Hand-over note, city canteen service, after my visit

The city's canteen service wants a waiter robot: a human figure on wheels that carries a tray from kitchen to table and announces itself, so that staff can stay at the counter. Guests lift off their own plate. It needn't gesture or handle dishes.

They buy by tender. Price and ease of repair both score, and every figure that we offer must be shown on a sample. Aim for a middle-priced product, 120 a year.

**Carrying**
- 10 kg on the tray, with room for a 220 mm dinner plate and a glass.
- Tray rim 850 to 1,050 mm high, with at least 150 mm of toe room under its front edge.

**Size**
- 1,350 to 1,650 mm tall, at most 650 wide and 900 long.
- Turns round inside a 1.2 m circle.
- At most 60 kg empty.

**Running**
- At least 0.7 m/s.
- Six hours between charges at 24 V, on an average draw of 65 W. Their chargers are 24 V.
- Follows the 30 mm magnetic tape and reads the coded floor cards that they already have.
- Floors are level and often wet. With a full tray it must cross 2 mm joints from rest and 8 mm sills while moving.

**Safety**
- Stops for people, chairs and table tops.
- Its emergency stop halts it within 0.6 m, fully laden.
- Stays upright under a steady push at shoulder height, from any side, of a fifth of its weight.
- Soup spilled over it must not reach the electrics.

**Upkeep**
- Canteen technicians change batteries and wheels on site with hand tools.

We have our usual means: assembly and electronics benches, machining, sheet and tube work, welding, printing, plastics forming and wood routing, with outside firms for castings, mouldings, springs, rubber, plating, painting and circuit boards.

The designer's answer:

**A tray held out in front**

The tray sets the stance. I put its centre 334 mm ahead of the body's axis, so that its front edge stands about 200 mm beyond the base. I estimate 54 kg empty (the nominal figure is 50), with the centre of mass 13 mm ahead of the axis and 403 mm up. With 10 kg on the tray it moves to (54 × 13 + 10 × 334) / 64 = 63 mm ahead and about 490 mm up. The cases that matter are a laden stop, a push at the shoulder and a wheel striking a sill.

Nobody asks the figure to gesture. Powered shoulders would each have to hold 98 N × 0.334 m / 2 = 16 N m all day from a 65 W budget, so I make neck, shoulders and elbows rigid and put all motion in the base.

I drive two wheels on the body's axis and steer by their difference in speed. The tray's corner then sweeps a radius of 506 mm. A driven axle 200 mm further back, with a steered front wheel, would sweep about 700 mm and break the 1.2 m circle.

The body stands on four 75 mm swivel castors at (±102, ±205) mm. One castor at each end would be cheaper, but the nearest tipping line would lie 138 mm from the axis instead of 180. With the front castors trailing, their contact is 180 mm ahead, so the laden body tips at (180 − 63) / 490 × 9.81 = 2.3 m/s². I ramp normal stops at 1.2. A printed skid under the nose, 12 mm off the floor, is there to catch a dead stop. I estimate 10 J of pitch against the 17 that take it over, so this needs a test.

**Keeping the drive wheels on the floor**

Six rigid wheels would leave a drive wheel hanging at the first floor joint. Each drive unit therefore trails on its own bent steel arm, pivoted 90 mm ahead of the axle. The wheel can drop 8 mm and rise 1.6 before rubber sleeves stop it. A 42 N spring acts 162 mm from the pivot and gives 42 × 162 / 90 = 76 N at the wheel. The unit's own weight brings this to about 105 N. Pulling ahead adds 53 / 90, or 0.6, of the thrust; braking takes away the same share of its force.

With 3% rolling resistance a wheel needs 628 × 0.03 / 2 × 0.053 = 0.5 N m, and about 1 N m while reaching full speed in 3 s. The bought 24 V, 25 W gearmotor gives 1.5 N m rated and 4 peak. At 150 rpm a 106 mm wheel runs at 0.83 m/s. Peak thrust is 2 × 4 / 0.053 = 150 N. The front castors need about 112 N to climb 2 mm laden, and rolling takes 19.

I don't hang the wheel on the gearhead's shaft. It has its own steel shaft in two 6001 bearings, inside a turned aluminium housing that reaches into the rim. The wheel's middle lies 1 mm from the outer bearing's middle, so there is hardly any overhang. The tyre is rubber moulded onto a grooved aluminium hub.

**A frame inside the figure**

The bottom plate and the two castor decks are 6 mm laser-cut steel, joined by turned posts. Two aluminium decks above them carry the base's boards and the legs. At 120 a year, cut sheet needs no tooling and takes a late change.

Each leg hides a 40 × 40 × 2 mm steel tube. A 126 N push at the shoulder from behind, with a full tray, puts (126 × 0.925 + 98 × 0.334) / 2 = 75 N m into each foot, which is 22 MPa. The tubes bolt to a welded hip plate, spine and shoulder bar. Each arm is one bent 25 × 2 mm steel tube, clamped and pinned in a milled aluminium block. The tray's load stresses it to 16,400 / 770 = 21 MPa, so no shell carries the tray.

The large shells are 2.5 mm ABS, vacuum formed and painted. Injection tools for a torso would not pay at this volume, and printing shells of that size would tie up machines for days. Forming asks for draft, so the sides of each half shell taper from the parting line on: the curve that they follow would be widest 12 mm beyond it. Hands, ears, shoulder covers and forearms are small and intricate, so they are printed in PETG. The tray is a loose ABS forming that lifts out for washing. It sits in a bent aluminium carrier held by four wing nuts.

**Power, senses and wiring**

Two 12 V, 20 Ah sealed lead batteries hold 480 Wh at their 20-hour rating, and six hours at 65 W take 390. Lithium would be lighter, but here 12 kg near the floor helps, and lead costs less.

The tape sensor hangs 24 mm above the floor on an aluminium bracket, and the bottom plate is notched to leave 30 mm free of steel around it. The card reader sits at the rear on a printed bracket. Two ultrasonic sensors look out of the skirt. Two more under the tray tilt down 15° toward table tops and seats. Two loudspeakers behind slots in the chest announce the robot. Soup would run through open slots to them, so one watertight, oil-repellent sound membrane, 236 × 76 mm, is stuck behind both sets. The slots end 29 + 1.5 = 30.5 mm from their centre. The adhesive starts at 31 mm, round a 62 mm window, and the membrane ends at 38, which leaves a bond 7 mm wide all round.

The stop button drops a relay on each motor driver, which lays the motor across a 12 ohm resistor on the aluminium middle deck. Braking therefore needs no power.

Cables rise inside the leg tubes, run through the shoulder bar to the head, and go down the arm tubes to the tray sensors. Printed bushes line most of the holes on the way. The skirt's leads have 200 mm of slack, looped on the castor decks.

**Building it and getting back in**

Drive units slide into the bottom plate from the sides. Castors, decks, boards and leg tubes follow, then the base cover over the legs, the torso frame, the arms and the head. Back, shins, batteries and hatches close last.

For a battery, the technician removes four hatch screws, two strap screws and the pole bolts. For a wheel, the shins and the skirt screws come off, the base cover lifts 170 mm, and the wheel comes out sideways. Printed collars round the legs and gutters under the hatch seams are meant to keep spills out of the base.

**Check against the note**

Payload: 10 kg at the front of the tray's floor, all on one arm, bends its tube to 98 × 453 / 770 = 58 MPa, against a yield of 235. Pin hole, twist, carrier, tray and fatigue have yet to be worked out. Plate and glass: met, on a flat floor of about 318 × 230 mm, with 98 mm beside the plate. Rim height: met, 952 mm (850 to 1,050). Toe room: met, about 200 mm (at least 150). Height: met, just under 1,500 mm (1,350 to 1,650). Width: met, 568 mm over the shoulder covers (at most 650). Length: met, about 770 mm from tray to breaker button (at most 900). Turning circle: met, 1,012 mm (at most 1,200). Mass: 54 kg estimated, to be weighed.

Speed: 0.83 m/s by calculation, to be tested laden. Supply: 24 V, met by two 12 V blocks in series; we must ask whether the canteen's chargers suit sealed lead and the GX16 socket. Six hours at 65 W: not shown. Drained that fast, new blocks give about 85% of their rating, 408 Wh against 390, and worn ones less than it takes. Larger blocks are needed, with bays and mass reworked, and draw and battery capacity are to be tested. Tape, cards, speech through the membrane and obstacle sensing: to be tested. Joints of 2 mm: enough thrust on paper, but the tyres need a grip of 131 / (210 + 0.6 × 131) = 0.45, to be tested on wet floors. Sills of 8 mm: to be tested, at no more than 0.6 m/s, because I expect some 600 N on a wheel there. Emergency stop: about 0.45 m estimated, to be tested on wet floors too. Spills: to be tested, above all at the speaker slots in the chest, which only the membrane closes. Battery and wheel changes: the layout allows both with hand tools, but a drive wheel comes free only with the body propped up over 8 mm. Where to prop it must be settled, and both jobs tried on a sample. Price: not costed, which must be done before we bid.

The push is missed. Laden, a fifth of the weight is 126 N. From behind, 628 × 0.117 / 1.124 = 65 N tips the robot onto its skid, and hardly more takes it over. Across a front corner it tips at about 80 N, with the castor there swivelled inward. To hold 126 N from behind, the front contact would have to stand 289 mm ahead. That puts the skirt at about 384 mm and leaves 96 mm of toe room instead of 150. I keep the toe room and report the shortfall before we bid, but the base must change: the castors and drive wheels spread until every tipping line, with the castors swivelled inward, lies safely more than 0.2 × 1,124 = 225 mm from the centre of mass, full or empty, and the tray moves ahead only as far as 150 mm of toe room asks. Length, width, mass, turning circle and grip at the joints then have to be worked out anew, and the push tested.

Two more weak spots are mine. There is no holding brake, so the robot belongs on level floors only. There is also no bumper: a contact that the sensors miss is felt only as a rise in motor current. Soft switching edges round the skirt and ahead of the tray must open the stop button's circuit. How hard the robot still pushes while it brakes has to be measured, and may cost speed near guests.

The model that follows does not yet have the wider stance, the larger batteries or the switching edges. All three hold up its release, and length, width and turning circle must keep within the note's limits with the edges on.

design.py (build123d, millimetres) builds the pieces and their assembly, and ends with product, the parts list, where each made piece names the folder of its shop programs. Part 1 of 4:

FILE: design.py
"""Humanoid restaurant waiter robot: a rigid figure with a tray on a two-wheel, tape-guided base."""
import functools
import math
from bisect import bisect
from itertools import accumulate

from build123d import *


UP = (Align.CENTER, Align.CENTER, Align.MIN)
DOWN = (Align.CENTER, Align.CENTER, Align.MAX)
SIDES = (1, -1)  # the robot's left (+x), then its right; it faces -y
FAR = 2000

WALL, TRIM_WALL = 2.5, 2
BOND, TAPE = 0.1, 0.15  # a glue line, and the transfer tape under trim
SEAM, JOINT = 0.09, 0.5  # how far a shell ends from its parting: where it is bonded, and where it is screwed
# Strips behind the seams: x and z inside each end, and the lap under each half
FLANK_STRIP, SHOULDER_STRIP = ((130, 930), (150, 1075), 26), ((132, 1200), (60, 1225), 12)
HIP_STRIP, THIGH_STRIP = ((150, 838), (135, 872), 26), ((50, 508), (62, 670), 12)
BROW_STRIP, JAW_STRIP = ((82, 50), (-82, 50), 26), ((44, -92), (72, -70), 26)
STRIP_T, STRIP_R = 5, 1.5
SEAM_SCREW_Y, FLANK_SCREWS_Z, HIP_SCREW_Z, BROW_SCREW_X, JAW_SCREW_X = 19, (950, 1055), 862, 72, 70
LEAN = 12  # a half's widest line lies this far behind the parting, which gives its draft
LINE_W, LINE_DEPTH = 1.5, 0.7  # panel lines

SKIRT_Z0, SKIRT_Z1 = 28, 135
SKIRT_R, SKIRT_END = 256, 275  # round sides, flat ends
SKIRT_CIRCLES = [(SKIRT_R - 130, 0, 130), (100, SKIRT_END - 72, 72)]  # centre and radius of the sides and of the corners
SKIRT_OPEN_R = 221
# height, radius at the sides, share of the corners
SKIRT_ROWS = [(20, 258.5, 1), (50, 257, 1), (80, 255.5, 1), (90, 255, 1), (98, 253, 0.97), (105, 250.5, 0.83), (127, 244, 0.18), (135, 239, 0), (145, 232.5, 0)]
DOME_R, DOME_Z = 256, 38  # a sphere and the height of its centre
LEG_X = 98
LEG_HOLE_D, LEG_COLLAR_Z, LEG_COLLAR_WALL = 104, 300, 1.6
HATCH = [(0, -48), (92, -48), (180, -190), (180, -260), (0, -260)]  # half outline from above
HATCH_GAP, HATCH_R, ANKLE_R = 0.8, 8, 73
HATCH_SCREWS = [(46, 40), (41, 63.5)]  # degrees off the centre line, degrees down from the pole

# height, half width, depth before the parting, depth behind it, fullness (2 is an ellipse)
SHIN_ROWS = [(216, 56, 56, 56, 2.2), (255, 63, 62, 62, 2.2), (315, 72, 70, 70, 2.2), (380, 75, 73, 73, 2.2), (440, 71, 70, 70, 2.2), (478, 66.5, 67.5, 67.5, 2.2), (508, 65, 66.5, 66.5, 2.2)]
SHIN_TOP, SHIN_DIP = 490, 20
KNEE_W, KNEE_Z1 = 65, 499
OVAL_ANGLE, OVAL_REACH, OVAL_Z, OVAL_LEAN = 48, 74, 368, 0.3  # the long flats on the shin
THIGH_ROWS = [(442, 59.5, 59.5, 59.5, 2.2), (482, 61, 61.5, 61.5, 2.2), (494, 61.5, 62, 62, 2.2), (503, 64, 66, 66, 2.2), (530, 66, 69, 69, 2.2), (590, 73, 77, 77, 2.2), (660, 80.5, 83, 83, 2.2), (720, 82.5, 82, 82, 2.2), (775, 80, 78, 78, 2.2), (815, 73, 70, 70, 2.2), (853, 58, 56, 56, 2.2)]
THIGH_Z0, THIGH_Z1 = 460, 835
HIP_ROWS = [(697, 44, 30, 30, 2.4), (706, 66, 53, 53, 2.5), (720, 104, 80, 80, 2.7), (742, 145, 98, 98, 2.8), (775, 173, 106, 106, 2.8), (815, 181, 109, 109, 2.8), (850, 170, 109, 109, 2.8), (888, 149, 108, 108, 2.7), (942, 142, 107, 107, 2.7)]
HIP_Z0, HIP_Z1, HIP_FLAT = 706, 922, 105
HIP_EDGE = [(15, 700), (40, 715), (80, 735), (125, 764), (160, 790), (186, 815)]  # the leg openings, seen from the front
TORSO_ROWS = [(872, 155, 116, 119, 2.7), (900, 154, 115, 118, 2.7), (955, 151, 114, 120, 2.7), (1010, 156, 119, 124, 2.7), (1070, 171, 124, 127, 2.7), (1125, 180, 121, 125, 2.6), (1170, 177, 111, 114, 2.6), (1197, 169, 99, 100, 2.5), (1216, 151, 85, 85, 2.4), (1233, 117, 68, 68, 2.2), (1244, 66, 52, 52, 2), (1249, 47, 45, 45, 2), (1255, 43.5, 43, 43, 2), (1278, 43, 42.5, 42.5, 2)]
TORSO_Z0, TORSO_Z1, TORSO_SIDE = 893, 1260, 174
ARMHOLE_D, ARMHOLE_Z = 100, 1134  # behind the shoulder covers
BACK_FLAT, BACK_FLAT_Z, BACK_RAMP = 100, 954, 35  # the flat for screen and switches, its lower edge and the slope under it
CHEST_PLATE = [(0, 1086), (70, 1086), (87, 1161), (125, 1161), (138, 1117), (0, 980)]  # half outline
GRILLE_X, GRILLE_Z, GRILLE_R, GRILLE_SLOT = 80, 1153, 29, 3
GRILLE_ARCS = [(32, 24), (78, 26), (126, 24), (170, 22), (212, 22), (254, 22)]  # start and length in degrees
MEMBRANE_W, MEMBRANE_T = 76, 0.2  # closes the slots from behind
PANEL_LINES = [[(50, 1232), (57, 1198), (44, 1194)], [(125, 1163), (116, 1200)], [(139, 1114), (143, 1062)]]
EMBLEM_W, EMBLEM_H, EMBLEM_Z, EMBLEM_R = 86, 66, 1162, 14

HEAD_Z = 1396  # the ears' axis
# distance from the middle, top, bottom (from the ears' axis), half depth, fullness
HEAD_ROWS = [(0, 100, 123, 114, 2.3), (40, 99.5, 117, 110, 2.3), (66, 97, 104, 101, 2.3), (86, 90, 89, 89, 2.25), (98, 77, 77, 77, 2.1), (103, 65, 65, 65, 2), (106, 59, 59, 59, 2), (111, 57.5, 57.5, 57.5, 2), (132, 57, 57, 57, 2)]
HEAD_SIDE, CHIN_Z = 113, -113
FACE = [(0, 38), (79, 36), (76, -38), (32, -40), (26, -68), (0, -68)]  # half outline of the window
FACE_R, FACE_LAP = 5, 5
EYE_X, EYE_Z, EYE_D = 43, 9, 25
CROWN = [(0, -125), (43, -125), (63, -50), (63, 50), (0, 50)]  # half outline from above
CROWN_Z0, CROWN_RECESS = 39, (60, 56, 10)  # the recess on top: width, length and corners
EAR_X, EAR_D, EAR_H, EAR_BOSS_D, EAR_GRIP = 106, 132, 17, 24, 6
EAR_SOCKET, EAR_SPIGOT_D, EAR_SPIGOT_WALL = (60, 59.2), 104, 2.4  # half axes of the socket over the head's rim; the spigot fits the shells' tooled inside
EAR_LEAD_SLOT = (10, 6.5)  # passes a two-way XH plug
EAR_RING_D, EAR_RING_W, EAR_RING_SEAT = 100, 8, 6  # the light ring's seat
NECK_D, NECK_Z0, NECK_H = 96, 1250, 44
NECK_SPIGOT_D, NECK_TOP_T, NECK_HUB_L = 72, 6, 20

# Arm covers, hands, ears and neck are printed and painted
SHOULDER_Z, ARM_X, ELBOW_Z = 1124, 237, 942
ARM_TOE, ARM_DROOP = 5, 9  # the forearms point inward and down
ARM_D, ARM_WALL, ARM_BEND_R = 25, 2, 50
FOREARM_L, WRIST_L, STAY_L, STAY_TOE = 190, 207, 240, 29  # elbow to cuff and to the wrist bend
YOKE_X0, YOKE_X1, YOKE_Z0, YOKE_Z1, YOKE_Y = 178, 247, 1077, 1209, 61
YOKE_LOBE_ANGLE, YOKE_EDGE_R, YOKE_TOP_R, YOKE_ROOM_Y = 62, 9, 48, 42
YOKE_WEB_Z, YOKE_SEAT_Y, CAP_X0 = 1168, 28, 2
YOKE_SCREWS_X, YOKE_SCREW_Z = (197, 230), 1176
PLUG_D, PLUG_DEPTH = 27, 4
SHOULDER_RING_D, SHOULDER_RING_T = 104, 3.3
CAP_PROFILE = [(40, -46), (44, -5), (43, 28), (35, 56), (19, 73), (0, 78)]  # the shoulder's ball: radius, height over the shoulder axis
UPPER_ARM_D, UPPER_ARM_Z1, COLLAR_D = 76, 1050, 78
ELBOW_R, ELBOW_W = 35, 46
ELBOW_RELIEF = (11, 1)  # the arch over the fork: height and depth
FOREARM_PROFILE = [(35, 40), (39, 70), (39, 100), (35, 150), (32, 176)]  # radius, distance from the elbow
CUFF_D = 54
PALM_ROWS = [(1, -12, -2, 31, 25), (3, -36, -9, 38, 24), (2, -58, -21, 38, 13)]  # centre, half width, half height
THUMB = [(14, -2, 8, 14), (33, -32, 19, 11.5), (41, -68, 16, 9.5)]
FINGER_LENGTHS, FINGER_PITCH = (50, 62, 66, 60), 18  # under the tray
FINGER_JOINTS = [(0, 0, 0, 8.6), (0.55, -3, 0, 8.2), (1, -0.5, 0.4, 7.2)]  # share of the length, rise, curl, radius
HAND_SCREW_L, HAND_GRIP = 36, 8
PRINT_WALL, SLIP, PANEL_PLAY = 3, 0.2, 0.25
TRAY_W, TRAY_L, TRAY_R, TRAY_Y = 407, 292, 52, -334
TRAY_DEPTH, TRAY_WALL, TRAY_LIP, TRAY_EDGE_R = 21, 2.5, 5, 7
WELL_W, WELL_L, WELL_R, WELL_SLOPE = 326, 238, 30, 11

# ---- Standard parts and sheet
CLEAR = {3: 3.4, 4: 4.5, 5: 5.5, 6: 6.6, 8: 9}
PITCH = {3: 0.5, 4: 0.7, 5: 0.8, 6: 1, 8: 1.25}
TAP_DRILL = {3: 2.5, 4: 3.3, 5: 4.2, 6: 5, 8: 6.8}
CAP_HEAD = {4: (7, 4, 3), 5: (8.5, 5, 4), 6: (10, 6, 5), 8: (13, 8, 6)}  # ISO 4762: diameter, height, key
BUTTON_HEAD = {4: (7.6, 2.2, 2.5), 5: (9.5, 2.75, 3), 6: (10.5, 3.3, 4)}  # ISO 7380
PAN_HEAD = {3: (5.6, 2.4), 4: (8, 3.1)}  # ISO 7045
HEX_HEAD = {6: (10, 4)}  # ISO 4017: across flats, height
SUNK_HEAD, SINK_D = {5: (11.2, 3.1, 3)}, 11.6  # ISO 10642, and its countersink
TAPPING_D, TAPPING_L, TAPPING_HEAD, TAPPING_CORE = 2.9, 13, (5.5, 2.4), 2.3  # pan-head tapping screw
CLINCH = {3: (4.2, 6.3, 1.5), 4: (5.4, 7.9, 2), 5: (6.4, 8.7, 2), 6: (8.7, 11, 4)}  # hole, body, height
CLINCH_NUTS = {"Speaker nut": 3, "Radio nut": 4, "Hip nut": 4, "Shelf nut": 4, "Strap nut": 5, "Skirt nut": 5, "Ear nut": 5, "Neck nut": 6, "Leg nut": 6, "Resistor nut": 3}
SCREWS = {
    "Post screw": ("ISO4762", 6, 16), "Foot screw": ("ISO7380", 4, 8), "Castor screw": ("ISO7380", 6, 10), "Guide screw": ("ISO7380", 4, 8), "Bracket screw": ("ISO7380", 5, 8),
    "Block screw": ("ISO4762", 5, 16), "Motor screw": ("ISO4762", 5, 12), "Housing screw": ("ISO10642", 5, 12), "Wheel screw": ("ISO4762", 5, 12),
    "Reader screw": ("ISO7380", 4, 10), "Leg screw": ("ISO4762", 6, 20), "Pillar screw": ("ISO4762", 6, 16), "Deck screw": ("ISO4762", 6, 16), "Strap screw": ("ISO7380", 5, 12),
    "Board screw": ("ISO7045", 3, 6), "Module screw": ("ISO7380", 4, 8), "Flange screw": ("ISO4762", 8, 16), "Skirt screw": ("ISO7380", 5, 10),
    "Hatch screw": ("ISO7045", 4, 10), "Hip screw": ("ISO7380", 4, 8), "Shelf screw": ("ISO7380", 4, 8), "Speaker screw": ("ISO7045", 3, 6),
    "Mount screw": ("ISO7380", 4, 10), "Back screw": ("ISO7380", 4, 10), "Shoulder bolt": ("ISO4762", 6, 50), "Pinch screw": ("ISO4762", 6, 35),
    "Cover screw": ("ISO4762", 4, 16), "Sensor screw": ("ISO7045", 3, 8), "Neck screw": ("ISO4762", 6, 16),
    "Clamp screw": ("ISO4762", 5, 20), "Ear screw": ("ISO7380", 5, 12), "Resistor screw": ("ISO7045", 3, 8), "Spring bolt": ("ISO4017", 6, 70)}
STANDOFF_D, STANDOFF_L = 4.2, 12
INSERT_D, INSERT_L = 5, 8
PIN_D, PIN_WALL, PIN_L, CLOCK_PIN_L = 4, 0.8, 16, 10  # ISO 8752 spring pins
LARGE_WASHER = (15, 5.3, 1)  # ISO 7093, M5
LOCK_NUT = {5: (8, 4.7, 6.2), 6: (10, 5.2, 7)}  # ISO 7040: across flats, metal, height
GROMMET_HOLE, GROMMET_BORE, GROMMET_D, GROMMET_PANEL = 20, 15, 25, 3
CABLE_BUSH_WALL, WAVE_WASHER_T, LUG_METAL, LUG_BARREL = 1.2, 0.5, 0.75, 4
THIN, THICK, HEAVY = 2, 4, 8
BEND_R = {2: 2, 3: 4, 4: 4}  # inside radius by thickness
BREAK = 0.5  # lead-in chamfers

# ---- Chassis
PLATE_Z, PLATE_T, PLATE_R = 28, 6, 3  # the bottom plate's upper face
# Half outline. Its notch leaves the guide sensor 30 mm free of iron. The drive bays are open to the sides: a wheel, or a whole swing arm with its motor, slides out there
PLATE = [(0, -100), (80, -100), (80, -139), (131, -139), (161, -171), (178, -171), (207, -106), (207, -56), (190, -56), (190, -46), (119, -46),
         (119, 46), (190, 46), (190, 56), (207, 56), (207, 106), (178, 171), (161, 171), (131, 139), (0, 139)]
PILLARS, PILLAR_AF, PILLAR_THREAD, PILLAR_STUD = [(152, -72), (120, 62)], 14, 15, 12
MID_Z, MID_T, MID_R = 122, 3, 210
TOP_Z, TOP_T = 185, 6
# Half outline. It leaves the screws and sockets of the boards below it open from above
TOP_DECK = [(0, -39), (100, -39), (142, -86), (166, -86), (166, -60), (140, -36), (140, 75), (104, 75), (98, 39), (0, 39)]
GROMMET_X = 92
# The body stands on a castor under each corner of the skirt, the largest that swivels inside it. The two ends have the same deck; these are the front one's sizes
CASTOR_AT, CASTOR_H, CASTOR_D, CASTOR_W, CASTOR_TRAIL = (102, -205), 100, 75, 25, 25
CASTOR_PLATE, CASTOR_HOLES = 60, 48
# Half outline; the leads to the skirt pass through its notch
CASTOR_DECK = [(0, -168), (102, -168), (102, -100), (130, -100), (182, -150), (151, -217), (135, -237), (62, -255), (22, -255), (22, -205), (0, -205)]
CASTOR_DECK_T, CASTOR_POSTS, POST_THREAD = 6, [(166, -158), (116, -112)], 14
# The anti-tip skid hangs on two more posts under the nose, clear of a 10 mm sill; it lands at 9 degrees of pitch, and the laden body balances on it only at 22
SKID_AT, SKID, SKID_FRONT, SKID_Z, SKID_NOSE, SKID_GRIP = (33, -245), (88, 32), -268, 12, 5, 8
EARTH_AT, EARTH_STUD_L = (122, -48), 15  # on the middle deck
RESISTOR_AT = (138, -124, 45)  # x, y and turn of a brake resistor on the middle deck, which cools it
RESISTOR, RESISTOR_SCREWS, RESISTOR_FOOT, RESISTOR_LUG = (50, 16, 16), (39.7, 21.4), (29, 2.5), 11
BATTERY, BATTERY_Y = (181, 77, 167), 88.5  # 12 V 20 Ah block
BATTERY_POLES, BATTERY_PLAY = (78, -24), 1.5  # the poles stand outward, under the hatch
STRAP_W, STRAP_T, STRAP_CROWN, STRAP_SCREW_X = 20, 5, 9, 104
STRAP_PAD, PAD_SQUEEZE = (160, STRAP_W, 6), 2  # foam
STRAP_Z = PLATE_Z + BATTERY[2] + STRAP_PAD[2] - PAD_SQUEEZE
FUSE_HOLDER, FUSE_TAB, FUSE_X, FUSE_SCREW_L = (36, 22, 14), (12, 2.5), -28, 9.5  # on the rear strap, beside the pack's plus pole
GUIDE, GUIDE_Y, GUIDE_Z, GUIDE_SCREWS = (100, 20, 20), -140, 24, 60
READER, READER_Y, READER_SCREWS, READER_FOOT_Y, READER_BRACKET_T = (60, 40, 20), 185, 44, 133, 4
GLAND_D, GLAND_L = 8, 6
GUIDE_BRACKET_W, GUIDE_BRACKET_T, GUIDE_WEB_Y, GUIDE_FOOT_Y = 80, 3, -166, -187
SKIRT_BRACKET_W, SKIRT_BRACKET_FOOT, SKIRT_BRACKET_SCREWS = 36, 18, 18

# ---- Things on the skirt: x and y give the direction, z the height
SKIRT_SCREW_AT = (175, -211, 67)  # one at each corner
SKIRT_SPACER = (10, 5.3, 3)  # keeps the bracket clear where the skirt curves in
SONAR_AT, SONAR, SONAR_D, SONAR_PITCH, SONAR_SCREWS = (57, -SKIRT_END, 63), (40, 20, 12), 12, 20, 28
LIGHTS_AT, LIGHT_Z, LIGHT = [(0, -1), (215, -121), (215, 121), (0, 1), (-215, 121), (-215, -121)], 35.5, (130, 10, 6)
BREAKER_AT, BREAKER_D = (0, SKIRT_END, 66), 12
CHARGER_AT, CHARGER_D = (-32, SKIRT_END, 66), 16  # GX16 socket
AERIAL_AT, AERIAL_D, AERIAL_L = (0, SKIRT_END, 116), 6, 55
LUG_D, LUG_T = 14, 11  # under the hatch screws
LEDGE_BOND, LEDGE_LAP, LEDGE_T, GUTTER_W, GUTTER_DEPTH, LEDGE_SPIGOT, LEDGE_FOOT, LEDGE_CORNER = 10, 6, 7, 5, 2.5, 4, 5, 2
SCREW_CAP_D = 13

# ---- Drive units. Lengths along the axle count outward from the gearhead's face
WHEEL_D, TYRE_T, TYRE_R, TRACK = 106, 10, 3, 430
AXLE_Z, MOTOR_X = WHEEL_D / 2, 165
GEARHEAD, GEARHEAD_L, GEARHEAD_OFFSET, GEARHEAD_PCD = 80, 42, 15, 94  # 80 mm frame, four M5
MOTOR_D, MOTOR_L, ENCODER_D, ENCODER_L = 60, 74, 44, 18
OUTPUT_D, OUTPUT_L, PILOT_L = 10, 26, 8
MOTOR_KEY, MOTOR_KEY_Z, MOTOR_KEY_SEAT = 3, 19, 1.8  # DIN 6885
HUB_KEY, HUB_KEY_Z, HUB_KEY_SEAT, HUB_KEY_TOP, KEY_L = 4, 64, 2.5, 1.8, 10
BEARING_BORE, BEARING_D, BEARING_W, BEARING_RING = 12, 28, 8, 17.1  # 6001
BEARING_Z, SPACER_L, SPACER_D = 31, 6, 16
BEARINGS_END = BEARING_Z + 2 * BEARING_W + SPACER_L
CIRCLIP_T, CIRCLIP_GROOVE, CIRCLIP_SLOT = 1.2, 29.4, 1.3  # DIN 472
HOUSING_D, HOUSING_FLANGE_D, HOUSING_FLANGE_T, HOUSING_PCD, HOUSING_LIP_D, HOUSING_MOUTH = 38, 62, 8, 50, 24, 4
SOCKET_D, SOCKET_Z0, SOCKET_Z1 = 18, 9.5, 28
RUNNING, KEY_GRIP, SEAT_GRIP, BUSH_GRIP = 0.03, 0.02, 0.01, 0.04  # play of a machined slip fit; interference of a key (P9), a bearing (m5) and a bush
WHEEL_W, RIM_T, HUB_BOSS_D, HUB_L = 32, 5, 30, 12
WHEEL_Z0 = TRACK / 2 - MOTOR_X - WHEEL_W / 2
RIM_GROOVES, RIM_GROOVE_W, RIM_GROOVE_DEPTH = (WHEEL_Z0 + 5, WHEEL_Z0 + WHEEL_W - 8), 3, 2  # they key the tyre, with the knurl between them
HUB_Z0 = BEARINGS_END + SPACER_L
HUB_Z1 = HUB_Z0 + HUB_L
# Each drive wheel trails on a swing arm of its own, which a spring presses down; pulling ahead adds 0.6 of the thrust to the wheel's load.
PIVOT_Y, PIVOT_D, PIVOT_L, BUSH_D, BUSH_L, BUSH_FLANGE = -90, 8, 40, 10, 7.5, 1
PIVOT_X = MOTOR_X + (PIVOT_L + THICK) / 2
PIVOT_BLOCK, PIVOT_FEET = (PIVOT_L - THICK - 2 * BUSH_FLANGE - 0.7, 40, 35), (9, 13)  # screws on one diagonal, pins on the other
DROOP, BUMP = 5, 1  # degrees: the wheel follows the floor 8 mm down; 1.6 mm up it meets its bump stop, and then props the body against a push from the side
# The wheel twists the arm's side, which therefore runs on without a notch and is bent round the front of the pivot block as a fork
FORK_Y, FORK_Z = (-116, -78), (38, 98)  # the middle of its bridge and the end of its outer cheek; its lower and upper edge
SWING_SIDE = [(PIVOT_Y, FORK_Z[0]), (-41, FORK_Z[0]), (-41, 25), (41, 25), (41, 63), (86, 63), (86, 80), (45, 109), (-45, 109), (PIVOT_Y, FORK_Z[1])]
SPRING_AT, SEAT_W, SEAT_X, SEAT_HOLE = (187, 72), 28, 200, 10  # the spring's bolt, and the seat on the arm's tail through which it passes
SPRING_D, SPRING_WIRE, SPRING_COILS, SPRING_FREE, SPRING_L = 21, 1.6, 5, 46, 23  # 1.8 N/mm, 42 N as fitted
SPRING_Z, SPRING_WASHER = AXLE_Z + THICK / 2, (22, 6.6, 2)  # ISO 7094
BUFFER, BUFFER_L, BUMP_STOP_L = (16, 6.5), 8, 20  # rubber sleeves on that bolt, under the seat and inside the spring

# ---- Body frame
TUBE, TUBE_WALL, TUBE_R = 40, 2, 4
FLANGE_W, FLANGE_R, FLANGE_SCREWS, FLANGE_BORE = 76, 10, 56, 24
HIP_PLATE_Z, HIP_PLATE_T = 884, 6
UPRIGHT_Z0, UPRIGHT_Z1 = TOP_Z + TOP_T + HEAVY, HIP_PLATE_Z - HEAVY
SHIN_RIB_Z, THIGH_RIB_Z, RIB_T = 380, 680, 8
WAIST_W, WAIST_SCREW_X, WAIST_SCREW_Z = 80, 28, 908
SHELF_Z, SHELF_DROP, SHELF_FRONT = (1018, 1085), 13, 102
SHELF = [(0, -96), (45, -96), (45, -78), (107, 24), (107, 88), (89, 88), (89, 66), (73, 50), (0, 50)]  # half outline
MOUNT_SCREW_X, BACK_SCREW_X = 32, 98
SWITCH_PLATE, SWITCH_PLATE_T = [(0, 960), (80, 960), (106, 995), (106, 1082), (87, 1082), (87, 1036), (0, 1036)], 3  # half outline
BOX_Y, BOX_SCREWS, BOX, BOX_EAR = -55, 50, (38, 32, 20), 3  # voice module and radio
RADIO_AT = (-133, 124, 47)  # x, y and turn on the middle deck
BAR_X, BAR_WALL, BAR_PORT_X, CABLE_HOLE = 183, 3, 120, 16
END_PLATE, END_PORT_D, ARM_PORT_Z, ARM_PORT_D = (48, 82), 22, 1131, 16
SHOULDER_BOLTS, SHOULDER_BOLT_Z, SHOULDER_PINS_Z = 20, 1157, (1093, 1157)
ARM_PLUG, ARM_PLUG_AT = (14, 8, 4.5), (76, 20)  # on the lower shelf
NECK_PLATE, CLAMP_SCREWS = (76, 32), 56
NECK_TUBE_D, NECK_TUBE_L, CLAMP_D, CLAMP_H, CLAMP_T = 25, 200, 40, 25, 10  # SHF25 flange clamps
CLAMP_LUG, CLAMP_PINCH = (20, 27), (21, 18)  # the lug's width and reach; y and z of its screw
NECK_TUBE_Z = SHOULDER_Z + TUBE / 2 + HEAVY
HEAD_BASE_Z, HEAD_BRACKET_W, HEAD_FLANGE = NECK_TUBE_Z + NECK_TUBE_L - HEAD_Z, 44, (96, 45, 24)  # the flange's width, reach and top
BLOCK_T, BLOCK_R, BLOCK_X0, BLOCK_Z0, BLOCK_Z1 = 40, 8, BAR_X + HEAVY, 1083, 1184
BLOCK_SIDE = [(BLOCK_X0, BLOCK_Z0), (264, BLOCK_Z0), (264, 1120), (244, 1150), (238, BLOCK_Z1), (BLOCK_X0, BLOCK_Z1)]
ARM_TOP_Z, BLOCK_WAY_D, BLOCK_WAY_Z, SLIT_W, SLIT_X = 1116, 19, 1140, 1.5, 245
PINCH_X, PINCH_Z, COVER_SCREW_DEPTH, CLOCK_PIN_Z = 256.5, (1092, 1107), 11, 1100
BOLT_SEAT_X, BOLT_SEAT_D, PIN_HOLE_DEPTH = 233, 11, 10
STUDS_L, STUD_L, STUD_HOLE, STAY_PORT_D = (150, 220), 40, 8, 12  # the studs float 1.5 each way; the port passes the sensor's plug
CARRIER_T, LIP_X, LIP_Y, LIP_H, LIP_W = 3, 171, 127, 16, 60  # the lips' inner faces, from the tray's centre
CARRIER = [(0, 120), (56, 120), (135, 84), (164, 44), (164, -44), (135, -120), (91, -120), (91, -70), (85, -70), (85, -75), (0, -75)]
CARRIER_WINDOW, CARRIER_APRON = (130, 100, 16), (85, -84, 32)  # the apron's half width, front face and height
TRAY_SONAR_X, TRAY_SONAR_DROP, TRAY_SONAR_TILT, SONAR_SOCKET_D = 60, 17.5, 15, 11  # tilted down, their 60 degree beams take in table tops and chair seats
PADS, PAD_D, PAD_T = [(118, 68), (78, 0), (113, -96)], 20, 3
CARRIER_Z = ELBOW_Z - WRIST_L * math.sin(math.radians(ARM_DROOP)) + ARM_D / 2
TRAY_Z = CARRIER_Z + CARRIER_T + PAD_T
DISH_D, DISH_H = 220, 24

# ---- Electrics
SPEAKER_W, SPEAKER_CUT, SPEAKER_SCREWS, SPEAKER_DEPTH, SPEAKER_Y = 52, 48, 42, 32, -78
SCREEN_Z, SCREEN_BODY, SCREEN_BEZEL, SCREEN_STUDS = 1105, (166, 100, 26), (184, 124, 5), (140, 112)  # 7 inch
STOP_AT, POWER_AT, BUTTON_D = (-40, 980), (50, 980), 22  # 22 mm panel switches
STOP_TRAVEL, POWER_TRAVEL = 5, 3
PANEL_T = WALL + BOND + SWITCH_PLATE_T  # the back shell with its switch plate
BOARD_T, BOARD_R, BOARD_HOLE = 1.6, 3, 3.2
DRIVER_X, FACE_BOARD_Z = 173, -15
# length, width, screw spacing, and where each plug stands
MAIN_BOARD = (150, 96, (140, 86), {
    **{name: (x, -43) for name, x in (("left driver", 57), ("left skirt", 41), ("left tray", 26), ("guide", 11), ("power", -8), ("right tray", -27), ("right skirt", -42), ("right driver", -57))},
    **{name: (x, 43) for name, x in (("left encoder", 57), ("lights", 43), ("face", 32), ("voice", 0), ("screen", -14), ("radio", -29), ("reader", -43), ("right encoder", -57))}})
POWER_BOARD = (116, 72, (106, 62), {
    "battery": (46, 0), "left driver": (34, -28), "right driver": (14, -28), "main": (-24, -30), "charger": (32, 27), "stop": (-14, 28), "switch": (-30, 28)})
DRIVER_BOARD = (60, 72, (52, 64), {"supply": (10, -28), "motor": (-12, -28), "signal": (-8, 30), "brake": (-22, 6)})
FACE_BOARD = (130, 84, (80, 44), {"supply": (-58, 2), "left ear": (58, 28), "right ear": (-58, 28)})


# ---- Sculpted bodies
def curve(rows):
    """Rows as a smooth function of the distance along them that passes through them without overshoot, and the places where to take sections."""
    steps = [math.hypot(b[0] - a[0], max(abs(v - u) for u, v in zip(a[1:], b[1:]))) for a, b in zip(rows, rows[1:])]
    marks = [0, *accumulate(steps)]
    rates = [[(v - u) / h for u, v in zip(a, b)] for a, b, h in zip(rows, rows[1:], steps)]
    slopes = [rates[0], *([2 * p * q / (p + q) if p * q > 0 else 0 for p, q in zip(a, b)] for a, b in zip(rates, rates[1:])), rates[-1]]

    def row(s):
        k = min(max(bisect(marks, s) - 1, 0), len(steps) - 1)
        h = steps[k]
        t = (s - marks[k]) / h
        return [(1 + 2 * t) * (1 - t) ** 2 * a + t * (1 - t) ** 2 * h * p + t * t * (3 - 2 * t) * b + t * t * (t - 1) * h * q for a, b, p, q in zip(rows[k], rows[k + 1], slopes[k], slopes[k + 1])]

    return row, [m + h * i / n for m, h in zip(marks, steps) for n in [max(5, round(h / 4))] for i in range(n)] + [marks[-1]]


def sculpt(rows, point, inset, along, count=40):
    """A solid lofted through the sections that point(row, angle) draws, its surface moved inward by inset."""
    row, places = curve(rows)
    rings = []
    for s in places:
        ring = []
        for a in (math.tau * k / count for k in range(count)):
            here = point(row(s), a)
            outward = (point(row(s), a + 0.01) - point(row(s), a - 0.01)).cross(point(row(s + 0.1), a) - point(row(s - 0.1), a))
            ring.append(here - outward.normalized() * inset)
        if s in (places[0], places[-1]):
            level = sum(p.dot(along) for p in ring) / count
            ring = [p + along * (level - p.dot(along)) for p in ring]
        rings.append(ring + ring[:1])
    side = Face.make_surface_from_array_of_points(rings, 0.04, min_deg=3, max_deg=3)
    return Solid(Shell([side, *(Face(Wire([e])) for e in side.edges() if e.is_closed)])).fix()


def oval(a, fullness):
    """A point of the unit superellipse."""
    c, s = math.cos(a), math.sin(a)
    r = (abs(c) ** fullness + abs(s) ** fullness) ** (-1 / fullness)
    return r * c, r * s


def trunk_point(row, a, way=-1):
    """A section of a leg, the hip or the torso, for the half that looks toward way * y."""
    z, half, front, back, fullness = row
    u, v = oval(a, fullness)
    depth = (front if way < 0 else back) + LEAN
    return Vector(way * half * v, -way * (depth * u + LEAN), z)


def head_point(row, a):
    x, top, bottom, depth, fullness = row
    u, v = oval(a, fullness)
    return Vector(x, (depth + LEAN) * u + LEAN, (top - bottom) / 2 + (top + bottom) / 2 * v)


@functools.cache
def skirt_reach(a):
    """The skirt's outline from its centre: a band drawn round its side and corner circles."""
    here = math.atan2(abs(math.sin(a)), abs(math.cos(a)))
    normals = [math.radians(k / 4) for k in range(361)]
    return min(max(x * math.cos(n) + y * math.sin(n) + r for x, y, r in SKIRT_CIRCLES) / math.cos(n - here) for n in normals if abs(n - here) < 1)


def skirt_point(row, a):
    z, radius, share = row
    r = radius + share * (skirt_reach(a) - SKIRT_R)
    return Vector(r * math.cos(a), r * math.sin(a), z)


def trunk(rows, inset, way=-1):
    return sculpt(rows, functools.partial(trunk_point, way=way), inset, Vector(0, 0, 1))


@functools.cache
def skirt_body(inset):
    with BuildPart() as body:
        add(sculpt(SKIRT_ROWS, skirt_point, inset, Vector(0, 0, 1), 120))
        split(bisect_by=Plane.XY.offset(SKIRT_Z1 - inset), keep=Keep.BOTTOM)
        split(bisect_by=Plane.YZ, keep=Keep.BOTTOM)
        mirror(about=Plane.YZ)
    return body.part


def shin_flat(side, inset):
    out = Vector(side * math.sin(math.radians(OVAL_ANGLE)), -math.cos(math.radians(OVAL_ANGLE)), -math.radians(OVAL_LEAN))
    return Plane(Vector(0, 0, OVAL_Z) + out * (OVAL_REACH - inset), z_dir=out)


@functools.cache
def shin_body(inset):
    with BuildPart() as body:
        add(trunk(SHIN_ROWS, inset))
        for s in SIDES:
            split(bisect_by=shin_flat(s, inset), keep=Keep.BOTTOM)
    return body.part


@functools.cache
def thigh_body(inset):
    return trunk(THIGH_ROWS, inset)


@functools.cache
def hip_body(inset):
    with BuildPart() as body:
        add(trunk(HIP_ROWS, inset))
        split(bisect_by=Plane.XZ.offset(HIP_FLAT - inset), keep=Keep.BOTTOM)
    return body.part


@functools.cache
def chest_body(inset):
    return trunk(TORSO_ROWS, inset)


@functools.cache
def back_body(inset):
    with BuildPart() as body:
        add(trunk(TORSO_ROWS, inset, 1))
        with BuildSketch(Plane.YZ):
            y, z = BACK_FLAT - inset, BACK_FLAT_Z - inset * math.tan(math.pi / 4 - math.radians(BACK_RAMP) / 2)
            Polygon((y, z), (2 * y, z - y * math.tan(math.radians(BACK_RAMP))), (2 * y, FAR), (y, FAR), align=None)
        extrude(amount=FAR, both=True, mode=Mode.SUBTRACT)
    return body.part


@functools.cache
def head_body(inset):
    rows = [(-x, *rest) for x, *rest in HEAD_ROWS[:0:-1]] + HEAD_ROWS
    return sculpt(rows, head_point, inset, Vector(1, 0, 0))


def both_sides(half):
    """A closed outline from its half at +x."""
    return [p for p in half if p[0]] + [p for p in half[-1:] if p[1] != half[-2][1]] + [(-x, y) for x, y in half[::-1] if x] + [p for p in half[:1] if p[1] != half[1][1]]


def outline(half, radius, grow=0):
    with BuildSketch() as sketch:
        with BuildLine():
            Polyline(*both_sides(half), close=True)
        make_face()
        if grow:
            offset(amount=grow, kind=Kind.INTERSECTION)
        if radius:
            fillet(sketch.vertices(), radius)
    return sketch.sketch


def half_room(half_width, z0, z1, way=-1, gap=SEAM):
    """The block to which a half shell is trimmed."""
    return Solid.make_box(2 * half_width, FAR / 4, z1 - z0, Plane((-half_width, gap if way > 0 else -gap - FAR / 4, z0)))


def on_shell(body, start, toward):
    """Where a line from inside leaves a shell; z points out."""
    point, normal = max(body(0).find_intersection_points(Axis(start, toward)), key=lambda hit: hit[0].dot(Vector(toward)))
    return Plane(point, z_dir=normal).location


def seam_strip(body, sizes, screws=()):
    """Bonded behind one half of a shell, it laps behind the other and takes its screws; its ends stand square to the shell."""
    (x0, z0), (x1, z1), lap = sizes
    out = Vector(z1 - z0, 0, x0 - x1)
    ends = [Plane(on_shell(body, (x, -SEAM, z), out)) for x, z in sizes[:2]]
    first, last = ([end.origin + end.z_dir * way * 4 * STRIP_T + out * far for way, far in ((-1, 0), (1, 0), (1, 1))] for end in ends)
    with BuildPart() as strip:
        with BuildSketch(Plane.XZ):
            Polygon(*[(p.X, p.Z) for p in first + last[::-1]], align=None)
        extrude(amount=lap)
        add(body(WALL + TAPE), mode=Mode.INTERSECT)
        add(body(WALL + TAPE + STRIP_T), mode=Mode.SUBTRACT)
        fillet(strip.edges().filter_by(lambda e: abs((e @ 1 - e @ 0).Y) > lap - 1), STRIP_R)
        mirror(about=Plane.XZ)
        for place in screws:
            with Locations(place):
                Cylinder(TAPPING_CORE / 2, TAPPING_L, align=DOWN, mode=Mode.SUBTRACT)
    return strip.part


def either_side(screws):
    """The screws that meet a strip at +x, whichever side of the robot it is fitted on."""
    return [place if place.position.X > 0 else Rot(0, 0, 180) * place for place in screws]


def on_dome(swing, down, inset=0):
    """A place on the dome, its z pointing out."""
    return Pos(0, 0, DOME_Z) * Rot(0, 0, swing) * Rot(down, 0, 0) * Pos(0, 0, DOME_R - inset)


def on_skirt(x, y, z, inset=0):
    """The place on the skirt at height z toward (x, y); its z points out and its y up."""
    (row, places), a = curve(SKIRT_ROWS), math.atan2(y, x)
    low, high = places[0], places[-1]
    while high - low > 1e-4:
        s = (low + high) / 2
        low, high = (s, high) if row(s)[0] < z else (low, s)
    along = skirt_point(row(s), a + 0.01) - skirt_point(row(s), a - 0.01)
    rising = skirt_point(row(s + 0.1), a) - skirt_point(row(s - 0.1), a)
    return Plane(skirt_point(row(s), a), along, along.cross(rising)).location * Pos(0, 0, -inset)


def skirt_screws():
    """The front pair, then the rear one."""
    x, y, z = SKIRT_SCREW_AT
    return [on_skirt(u, v, z) for u, v in both_ends([(x, y)])]


def skirt_sonars():
    x, y, z = SONAR_AT
    return [on_skirt(s * x, y, z, WALL + BOND) * Rot(0, 0, 90) for s in SIDES]


def skirt_holes():
    eyes = [(place * Pos(s * SONAR_PITCH / 2, 0, WALL), SONAR_D + 2 * SLIP) for place in skirt_sonars() for s in SIDES]
    panel = [(on_skirt(*where), d + PANEL_PLAY) for where, d in ((BREAKER_AT, BREAKER_D), (CHARGER_AT, CHARGER_D), (AERIAL_AT, AERIAL_D))]
    return eyes + panel + [(place, CLEAR[5]) for place in skirt_screws()]


# ---- Base cover
def make_skirt():
    with BuildPart() as skirt:
        add(skirt_body(0))
        add(skirt_body(WALL), mode=Mode.SUBTRACT)
        split(bisect_by=Plane.XY.offset(SKIRT_Z0))
        with Locations((0, 0, SKIRT_Z1)):
            Cylinder(SKIRT_OPEN_R, 4 * WALL, mode=Mode.SUBTRACT)
        for place, d in skirt_holes():
            with Locations(place):
                Cylinder(d / 2, 6 * WALL, mode=Mode.SUBTRACT)
    return skirt.part


def dome_body(inset):
    with BuildPart() as body:
        with Locations((0, 0, DOME_Z)):
            Sphere(DOME_R - inset)
    return body.part


def dome_shell():
    with BuildPart() as shell:
        add(dome_body(0))
        add(dome_body(WALL), mode=Mode.SUBTRACT)
        split(bisect_by=Plane.XY.offset(SKIRT_Z1 + 2 * SEAM))
    return shell.part


def hatch_outline(gap=0):
    with BuildSketch() as sketch:
        add(outline(HATCH, 0, -gap))
        with GridLocations(2 * LEG_X, 0, 2, 1):
            Circle(ANKLE_R + gap, mode=Mode.SUBTRACT)
        fillet(sketch.vertices(), HATCH_R - gap)
    return sketch.sketch


def dome_openings():
    with BuildSketch() as sketch:
        with PolarLocations(0, 2):
            add(hatch_outline())
        with GridLocations(2 * LEG_X, 0, 2, 1):
            Circle(LEG_HOLE_D / 2)
    return sketch.sketch


def make_dome():
    with BuildPart() as dome:
        add(dome_shell())
        extrude(dome_openings(), FAR, dir=(0, 0, 1), mode=Mode.SUBTRACT)
    return dome.part


def make_hatch():
    with BuildPart() as hatch:
        add(dome_shell())
        extrude(hatch_outline(HATCH_GAP), FAR, dir=(0, 0, 1), mode=Mode.INTERSECT)
        with Locations(*hatch_screws()):
            Cylinder(CLEAR[4] / 2, 4 * WALL, mode=Mode.SUBTRACT)
    return hatch.part


def hatch_screws():
    """Their x points to the nearest edge of the hatch."""
    return [on_dome(s * swing, down) * Rot(0, 0, 90 - 90 * s) for s in SIDES for swing, down in HATCH_SCREWS]


def hatch_band(outside, inside):
    """A band along the hatch's seam, seen from above."""
    with BuildSketch() as sketch:
        add(hatch_outline(-outside))
        add(hatch_outline(inside), mode=Mode.SUBTRACT)
    return sketch.sketch


@functools.cache
def make_left_hatch_ledge():
    """Bonded under the dome's edge while screwed to its hatch. Its gutter lies under the seam and drains outside the decks,
    and its foot centres the dome in the skirt."""
    face, floor, spigot = WALL + BOND, SKIRT_Z1 + BOND, 2 * (SKIRT_OPEN_R - SLIP)
    band, inner = hatch_band(LEDGE_BOND, LEDGE_LAP), spigot - 2 * LEDGE_SPIGOT
    with BuildPart() as gutter:
        extrude(hatch_band(GUTTER_W / 2, GUTTER_W / 2), FAR, dir=(0, 0, 1))
        add(dome_body(face + GUTTER_DEPTH), mode=Mode.SUBTRACT)
        split(bisect_by=Plane.XY.offset(floor + LEDGE_SPIGOT))
    with BuildPart() as ledge:
        add(dome_body(0))
        add(dome_body(face + LEDGE_T), mode=Mode.SUBTRACT)
        split(bisect_by=Plane.XY.offset(floor))
        add(turned([(inner, floor - LEDGE_FOOT), (spigot - 2, floor - LEDGE_FOOT), (spigot, floor - LEDGE_FOOT + 1), (spigot, floor), (2 * DOME_R, floor), (2 * DOME_R, floor + LEDGE_SPIGOT), (inner, floor + LEDGE_SPIGOT)]))
        extrude(band, FAR, dir=(0, 0, 1), mode=Mode.INTERSECT)
        split(bisect_by=Plane.YZ.offset(SLIP))
        lugs = [place * Pos(0, 0, -face - LUG_T) for place in hatch_screws()[:2]]
        with Locations(*lugs), Locations((LUG_D / 4, 0)):
            Box(1.5 * LUG_D, LUG_D, LUG_T + 1, align=UP)
        add(dome_body(face), mode=Mode.INTERSECT)
        add(gutter.part, mode=Mode.SUBTRACT)
        reach = ledge.part.bounding_box()  # its two outermost corners are cut off
        split(bisect_by=Plane.YZ.offset(reach.max.X - LEDGE_CORNER), keep=Keep.BOTTOM)
        split(bisect_by=Plane.XZ.offset(-reach.min.Y - LEDGE_CORNER), keep=Keep.BOTTOM)
        with Locations(*lugs):
            Cylinder(INSERT_D / 2, 2 * LUG_T, align=UP, mode=Mode.SUBTRACT)
    return ledge.part


def make_right_hatch_ledge():
    with BuildPart() as ledge:
        add(mirror(make_left_hatch_ledge(), Plane.YZ, mode=Mode.PRIVATE))
    return ledge.part


def make_leg_collar():
    """Bonded in a leg's hole, inside the shin, it keeps spills out of the base and lets the foot flange pass."""
    seat = LEG_HOLE_D / 2 - BOND
    with BuildPart() as collar:
        for radius, inset in ((seat, WALL + 1), (seat + LEG_COLLAR_WALL, -BOND)):
            with BuildPart() as tube:
                with Locations((LEG_X, 0, LEG_COLLAR_Z)):
                    Cylinder(radius, LEG_HOLE_D, align=DOWN)
                add(dome_body(inset), mode=Mode.SUBTRACT)
                chamfer(tube.faces().filter_by(GeomType.SPHERE).edges().filter_by(lambda e: e.length > radius), LEG_COLLAR_WALL / 2)
        with Locations((LEG_X, 0)):
            Hole(seat - LEG_COLLAR_WALL, FAR)
    return collar.part


# ---- Legs and hip
def shin_outline(side):
    """Seen from the front: the foot stands on the dome, the top dips under the knee."""
    row, places = curve(SHIN_ROWS)
    foot = []
    for a in range(270, 89, -18):
        z = SHIN_ROWS[1][0]
        for _ in range(5):
            p = trunk_point(row(z - SHIN_ROWS[0][0]), math.radians(a))
            z = DOME_Z + math.sqrt(DOME_R ** 2 - (side * LEG_X + p.X) ** 2 - max(-p.Y - 2 * WALL, 0) ** 2) + WALL / 2
        foot.append((p.X, z))
    edge = SHIN_ROWS[3][1] + WALL
    with BuildSketch() as sketch:
        with BuildLine():
            Spline(*foot)
            Polyline(foot[0], (edge, foot[0][1]), (edge, SHIN_TOP), (SHIN_ROWS[-1][1], SHIN_TOP))
            ThreePointArc((SHIN_ROWS[-1][1], SHIN_TOP), (0, SHIN_TOP - SHIN_DIP), (-SHIN_ROWS[-1][1], SHIN_TOP))
            Polyline((-SHIN_ROWS[-1][1], SHIN_TOP), (-edge, SHIN_TOP), (-edge, foot[-1][1]), foot[-1])
        make_face()
    return sketch.sketch


@functools.cache
def shin_half(side):
    with BuildPart() as shin:
        add(shin_body(0))
        add(shin_body(WALL), mode=Mode.SUBTRACT)
        extrude(Plane.XZ.offset(SEAM) * shin_outline(side), FAR, dir=(0, -1, 0), mode=Mode.INTERSECT)
    return shin.part


def shin_screws():
    """On the two flats of a half."""
    flats, rise = [shin_flat(s, 0) for s in SIDES], SHIN_RIB_Z - OVAL_Z
    return [Plane(f.origin + Vector(0, 0, rise) - f.z_dir * f.z_dir.Z * rise, z_dir=f.z_dir).location for f in flats]


def shin_back(side):
    """With the shins off, the base cover lifts 170 mm."""
    with BuildPart() as back:
        add(shin_half(side))
        with Locations(*shin_screws()):
            Cylinder(CLEAR[3] / 2, 4 * WALL, mode=Mode.SUBTRACT)
    return back.part


def make_left_shin_front():
    return shin_half(1)


def make_right_shin_front():
    return shin_half(-1)


def make_left_shin_back():
    return shin_back(-1)


def make_right_shin_back():
    return shin_back(1)


def make_thigh_half():
    with BuildPart() as thigh:
        add(thigh_body(0))
        add(half_room(LEG_X, THIGH_Z0, THIGH_Z1), mode=Mode.INTERSECT)
        add(thigh_body(WALL), mode=Mode.SUBTRACT)
    return thigh.part


def make_knee_cap():
    """Flush with the shin, it bridges the dip of the shin's top and dies into the thigh."""
    with BuildPart() as cap:
        with BuildSketch(Plane.XZ):
            with Locations((0, KNEE_Z1)):
                Rectangle(KNEE_W, 2 * SHIN_DIP, align=(Align.CENTER, Align.MAX))
            add(Pos(0, 2 * JOINT) * shin_outline(1), mode=Mode.SUBTRACT)
        extrude(amount=FAR)
        add(shin_body(0), mode=Mode.INTERSECT)
        add(thigh_body(-TAPE), mode=Mode.SUBTRACT)
    return cap.part


def make_thigh_strip():
    return seam_strip(thigh_body, THIGH_STRIP)


def leg_inside(body, z):
    """What a leg's two shells leave free at height z."""
    inside = Pos(0, 0, -z) * section(body(WALL + TAPE), Plane.XY.offset(z))
    with BuildSketch() as sketch:
        add(inside)
        split(bisect_by=Plane.XZ)
        mirror(about=Plane.XZ)
    return sketch.sketch


def make_shin_rib():
    """Bonded in the shin's front, it straddles the upright and takes the back's screws."""
    inside = leg_inside(shin_body, SHIN_RIB_Z)
    with BuildPart() as rib:
        with BuildSketch():
            add(inside)
            with Locations((0, -TUBE / 2)):
                RectangleRounded(TUBE + 4 * SLIP, FAR, TUBE_R / 2, align=(Align.CENTER, Align.MIN), mode=Mode.SUBTRACT)
        extrude(amount=RIB_T / 2, both=True)
        with Locations(*shin_rib_holes()):
            add(turned([(0, 0), (TAPPING_CORE, 0), (TAPPING_CORE, -TAPPING_L - 2), (0, -TAPPING_L - 2.7)]), mode=Mode.SUBTRACT)
    return rib.part


def shin_rib_holes():
    return [Pos(0, 0, -SHIN_RIB_Z) * Rot(0, 0, 180) * place for place in shin_screws()]


def make_shin_keeper():
    """Bonded in the shin's back, it presses the upright into the rib."""
    inside = leg_inside(shin_body, SHIN_RIB_Z)
    with BuildPart() as keeper:
        with BuildSketch():
            add(inside)
            with Locations((0, TUBE / 2)):
                Rectangle(TUBE - 2, FAR, align=(Align.CENTER, Align.MIN), mode=Mode.INTERSECT)
        extrude(amount=RIB_T / 2, both=True)
    return keeper.part


def make_thigh_rib():
    """It slides sideways onto an upright and carries the thigh's shells."""
    inside = leg_inside(thigh_body, THIGH_RIB_Z)
    with BuildPart() as rib:
        with BuildSketch():
            add(inside)
            with Locations((TUBE / 2 + BOND, 0)):
                RectangleRounded(FAR, TUBE + 2 * BOND, TUBE_R / 2, align=(Align.MAX, Align.CENTER), mode=Mode.SUBTRACT)
        extrude(amount=RIB_T / 2, both=True)
    return rib.part


def hip_openings():
    with BuildSketch() as sketch:
        with BuildLine():
            Spline(*HIP_EDGE)
            (x0, z0), (x1, z1) = HIP_EDGE[0], HIP_EDGE[-1]
            Polyline((x1, z1), (x1 + 25, z1), (x1 + 25, z0 - 25), (x0, z0 - 25), (x0, z0))
        make_face()
        mirror(about=Plane.YZ)
    return sketch.sketch


def hip_seam_screw():
    """Each half carries the strip of one seam and is screwed to the strip of the other."""
    return on_shell(hip_body, (0, -SEAM_SCREW_Y, HIP_SCREW_Z), (1, 0, 0))


def make_hip_strip():
    return seam_strip(hip_body, HIP_STRIP, [hip_seam_screw()])


def make_hip_half():
    with BuildPart() as hip:
        add(hip_body(0))
        add(half_room(2 * LEG_X, HIP_Z0, HIP_Z1, gap=JOINT), mode=Mode.INTERSECT)
        add(hip_body(WALL), mode=Mode.SUBTRACT)
        with BuildSketch(Plane.XZ):
            add(hip_openings())
            with Locations(*[(s * WAIST_SCREW_X, WAIST_SCREW_Z) for s in SIDES]):
                Circle(CLEAR[4] / 2)
        extrude(amount=FAR, mode=Mode.SUBTRACT)
        with Locations(hip_seam_screw()):
            Cylinder(CLEAR[3] / 2, 4 * WALL, mode=Mode.SUBTRACT)
    return hip.part


# ---- Torso
def grille_slots():
    with BuildSketch() as sketch:
        for start, length in GRILLE_ARCS:
            SlotArc(Edge.make_circle(GRILLE_R, Plane((GRILLE_X, GRILLE_Z, 0)), start, start + length), GRILLE_SLOT)
        mirror(about=Plane.YZ)
    return sketch.sketch


def panel_lines():
    with BuildSketch() as sketch:
        for line in PANEL_LINES:
            for a, b in zip(line, line[1:]):
                SlotCenterPoint(((a[0] + b[0]) / 2, (a[1] + b[1]) / 2), b, LINE_W)
        mirror(about=Plane.YZ)
    return sketch.sketch

def emblem_line():
    with BuildSketch() as sketch:
        with Locations((0, EMBLEM_Z)):
            RectangleRounded(EMBLEM_W + LINE_W, EMBLEM_H + LINE_W, EMBLEM_R + LINE_W / 2)
            RectangleRounded(EMBLEM_W - LINE_W, EMBLEM_H - LINE_W, EMBLEM_R - LINE_W / 2, mode=Mode.SUBTRACT)
    return sketch.sketch


def armhole(way):
    """Seen from the side, in the half that looks toward way * y."""
    with BuildSketch() as sketch:
        with Locations((-way * LEAN, ARMHOLE_Z)):
            Circle(ARMHOLE_D / 2)
    return sketch.sketch


def make_torso_front():
    with BuildPart() as lines:
        with BuildSketch(Plane.XZ):
            add(panel_lines())
            add(emblem_line())
        extrude(amount=FAR)
        add(chest_body(LINE_DEPTH), mode=Mode.SUBTRACT)
    with BuildPart() as front:
        add(chest_body(0))
        add(half_room(TORSO_SIDE, TORSO_Z0, TORSO_Z1, gap=JOINT), mode=Mode.INTERSECT)
        add(lines.part, mode=Mode.SUBTRACT)
        add(chest_body(WALL), mode=Mode.SUBTRACT)
        extrude(Plane.XZ * grille_slots(), FAR, dir=(0, -1, 0), mode=Mode.SUBTRACT)
        extrude(Plane.YZ * armhole(-1), FAR, both=True, mode=Mode.SUBTRACT)
    return front.part


def screen_opening():
    with BuildSketch() as sketch:
        with Locations((0, SCREEN_Z)):
            RectangleRounded(SCREEN_BODY[0] + 2, SCREEN_BODY[1] + 2, 4)
    return sketch.sketch


def shelf_screws(x):
    return [(s * x, z - SHELF_DROP) for z in SHELF_Z for s in SIDES]


def back_holes():
    """Stop button, power button, the screen's studs and the shell's screws: x, z and diameter."""
    studs = [(sx * SCREEN_STUDS[0] / 2, SCREEN_Z + sz * SCREEN_STUDS[1] / 2, CLEAR[3]) for sx in SIDES for sz in SIDES]
    return [(*at, BUTTON_D + 0.3) for at in (STOP_AT, POWER_AT)] + studs + [(*at, CLEAR[4]) for at in shelf_screws(BACK_SCREW_X)]


def flank_screws():
    return [on_shell(back_body, (0, SEAM_SCREW_Y, z), (s, 0, 0)) for s in SIDES for z in FLANK_SCREWS_Z]


def make_flank_strip():
    return seam_strip(chest_body, FLANK_STRIP, either_side(flank_screws()))


def make_shoulder_strip():
    return seam_strip(chest_body, SHOULDER_STRIP)


def make_torso_back():
    with BuildPart() as back:
        add(back_body(0))
        add(half_room(TORSO_SIDE, TORSO_Z0, TORSO_Z1, 1, JOINT), mode=Mode.INTERSECT)
        add(back_body(WALL), mode=Mode.SUBTRACT)
        with BuildSketch(Plane.XZ):
            add(screen_opening())
            for x, z, d in back_holes():
                with Locations((x, z)):
                    Circle(d / 2)
        extrude(amount=-FAR, mode=Mode.SUBTRACT)
        extrude(Plane.YZ * armhole(1), FAR, both=True, mode=Mode.SUBTRACT)
        with Locations(*flank_screws()):
            Cylinder(CLEAR[3] / 2, 4 * WALL, mode=Mode.SUBTRACT)
    return back.part


def make_chest_plate():
    with BuildPart() as plate:
        extrude(Plane.XZ * outline(CHEST_PLATE, 3), FAR, dir=(0, -1, 0))
        add(chest_body(-TAPE - TRIM_WALL), mode=Mode.INTERSECT)
        add(chest_body(-TAPE), mode=Mode.SUBTRACT)
    return plate.part


def make_chest_mount():
    """Bonded behind the chest, it takes the screws from the shelves."""
    width, height, boss = 2 * MOUNT_SCREW_X, SHELF_Z[1] - SHELF_Z[0], 4 * INSERT_D
    with BuildPart() as mount:
        with BuildSketch(Plane.XZ.offset(SHELF_FRONT)):
            with Locations((0, sum(SHELF_Z) / 2 - SHELF_DROP)):
                RectangleRounded(width + boss, height + boss, boss / 2)
                RectangleRounded(width - boss, height - boss, boss / 4, mode=Mode.SUBTRACT)
        extrude(amount=2 * boss)
        add(chest_body(WALL + BOND), mode=Mode.INTERSECT)
        with BuildSketch(Plane.XZ.offset(SHELF_FRONT)):
            with Locations(*shelf_screws(MOUNT_SCREW_X)):
                Circle(INSERT_D / 2)
        extrude(amount=INSERT_L + 2, mode=Mode.SUBTRACT)
    return mount.part


# ---- Head, about the ears' axis
@functools.cache
def head_half():
    with BuildPart() as half:
        add(head_body(0))
        add(half_room(HEAD_SIDE, CHIN_Z, FAR, gap=JOINT), mode=Mode.INTERSECT)
        add(head_body(WALL), mode=Mode.SUBTRACT)
    return half.part


def head_screws():
    """Two on top, then two under the jaw."""
    return [on_shell(head_body, (s * x, -SEAM_SCREW_Y, 0), (0, 0, way)) for x, way in ((BROW_SCREW_X, 1), (JAW_SCREW_X, -1)) for s in SIDES]


def make_head_back():
    with BuildPart() as back:
        add(head_half())
        with Locations(*head_screws()):
            Cylinder(CLEAR[3] / 2, 4 * WALL, mode=Mode.SUBTRACT)
    return back.part


def make_brow_strip():
    return seam_strip(head_body, BROW_STRIP, head_screws()[:2])


def make_jaw_strip():
    return seam_strip(head_body, JAW_STRIP, either_side(head_screws()[2:]))


def make_head_front():
    with BuildPart() as front:
        add(head_half())
        extrude(Plane.XZ * outline(FACE, FACE_R), FAR, dir=(0, -1, 0), mode=Mode.SUBTRACT)
    return front.part


def make_face_panel():
    (x, top), (_, bottom) = FACE[1], FACE[-1]
    with BuildPart() as panel:
        add(half_room(x + FACE_LAP, bottom - FACE_LAP, top + FACE_LAP))
        add(head_body(WALL + TAPE), mode=Mode.INTERSECT)
        add(head_body(WALL + TAPE + TRIM_WALL), mode=Mode.SUBTRACT)
        with Locations(*eyes_at()):
            Cylinder(EYE_D / 2, 8 * WALL, mode=Mode.SUBTRACT)
    return panel.part


def eyes_at():
    """Where the eyes pierce the face panel's outside; z points out."""
    sight = [Axis((s * EYE_X, -FAR, EYE_Z), (0, 1, 0)) for s in SIDES]
    hits = [head_body(WALL + TAPE).find_intersection_points(line)[0] for line in sight]
    return [Plane(point, z_dir=normal).location for point, normal in hits]


def make_eye_lens():
    with BuildPart() as lens:
        with Locations((0, 0, -TRIM_WALL - 1)):
            Cylinder(EYE_D / 2 - BOND, TRIM_WALL + 2.5, align=UP)
        fillet(lens.edges().sort_by(Axis.Z)[-1], 1.2)
        with BuildSketch(Plane.XY.offset(1.5)):
            Circle(EYE_D / 4 + 0.6)
            Circle(EYE_D / 4 - 0.6, mode=Mode.SUBTRACT)
        extrude(amount=-LINE_DEPTH, mode=Mode.SUBTRACT)
    return lens.part


def crown_outline():
    with BuildSketch() as sketch:
        add(outline(CROWN, 10))
        RectangleRounded(*CROWN_RECESS, mode=Mode.SUBTRACT)
    return sketch.sketch


def make_crown():
    with BuildPart() as crown:
        extrude(Plane.XY.offset(CROWN_Z0) * crown_outline(), FAR, dir=(0, 0, 1))
        add(half_room(HEAD_SIDE, 0, FAR, gap=JOINT), mode=Mode.INTERSECT)
        add(head_body(-TAPE - WALL), mode=Mode.INTERSECT)
        add(head_body(-TAPE), mode=Mode.SUBTRACT)
    return crown.part


def make_ear():
    """z points away from the head."""
    ring = EAR_RING_D / 2
    with BuildPart() as ear:
        with BuildSketch(Plane.XZ):
            with BuildLine():
                Polyline((0, EAR_H), (0, 0), (EAR_D / 2, 0), (EAR_D / 2, EAR_H / 4))
                Spline((EAR_D / 2, EAR_H / 4), (ring + 3, EAR_H - 3), tangents=((0, 1), (-1, 0.2)))
                Polyline((ring + 3, EAR_H - 3), (ring - EAR_RING_W - 3, EAR_H - 3), (ring - EAR_RING_W - 8, EAR_H), (0, EAR_H))
            make_face()
        revolve(axis=Axis.Z)
        with BuildSketch():
            Ellipse(*EAR_SOCKET)
            Circle(EAR_BOSS_D / 2, mode=Mode.SUBTRACT)
        extrude(amount=HEAD_SIDE - EAR_X + 1, mode=Mode.SUBTRACT)
        bore = EAR_SPIGOT_D - 2 * EAR_SPIGOT_WALL
        add(turned([(bore, 1), (EAR_SPIGOT_D - 2, 1), (EAR_SPIGOT_D, 2), (EAR_SPIGOT_D, EAR_H / 2), (bore, EAR_H / 2)]))
        with BuildSketch(Plane.XY.offset(EAR_H)):
            Circle(ring + SLIP)
            Circle(ring - EAR_RING_W - SLIP, mode=Mode.SUBTRACT)
        extrude(amount=-EAR_RING_SEAT, mode=Mode.SUBTRACT)
        with Locations((0, 0, EAR_H)):
            CounterBoreHole(CLEAR[5] / 2, 5.5, EAR_H - EAR_GRIP)
        with BuildSketch():
            with Locations((0, ring - EAR_RING_W / 2)):
                RectangleRounded(*EAR_LEAD_SLOT, 1)
        extrude(amount=EAR_H, mode=Mode.SUBTRACT)
    return ear.part


def make_neck_sleeve():
    r, spigot, shoulder = NECK_D / 2, NECK_SPIGOT_D / 2, HEAD_Z + CHIN_Z - NECK_Z0 - BOND
    hub, ceiling = NECK_TUBE_D / 2 + PRINT_WALL, NECK_H - NECK_TOP_T
    with BuildPart() as neck:
        with BuildSketch(Plane.XZ):
            Polygon((r, 0), (r, shoulder), (spigot, shoulder), (spigot, NECK_H), (0, NECK_H), (0, NECK_H - NECK_HUB_L), (hub, NECK_H - NECK_HUB_L), (hub, ceiling), (spigot - PRINT_WALL, ceiling),
                    (spigot - PRINT_WALL, shoulder - PRINT_WALL), (r - PRINT_WALL, shoulder - PRINT_WALL - r + spigot), (r - PRINT_WALL, 0), align=None)
        revolve(axis=Axis.Z)
        Hole(NECK_TUBE_D / 2 + SLIP)
        with Locations((0, -1, TORSO_Z1 - NECK_Z0 + 1)):  # the torso's back slides out under it
            Box(FAR, FAR, FAR, align=(Align.CENTER, Align.MIN, Align.MAX), mode=Mode.SUBTRACT)
    return neck.part
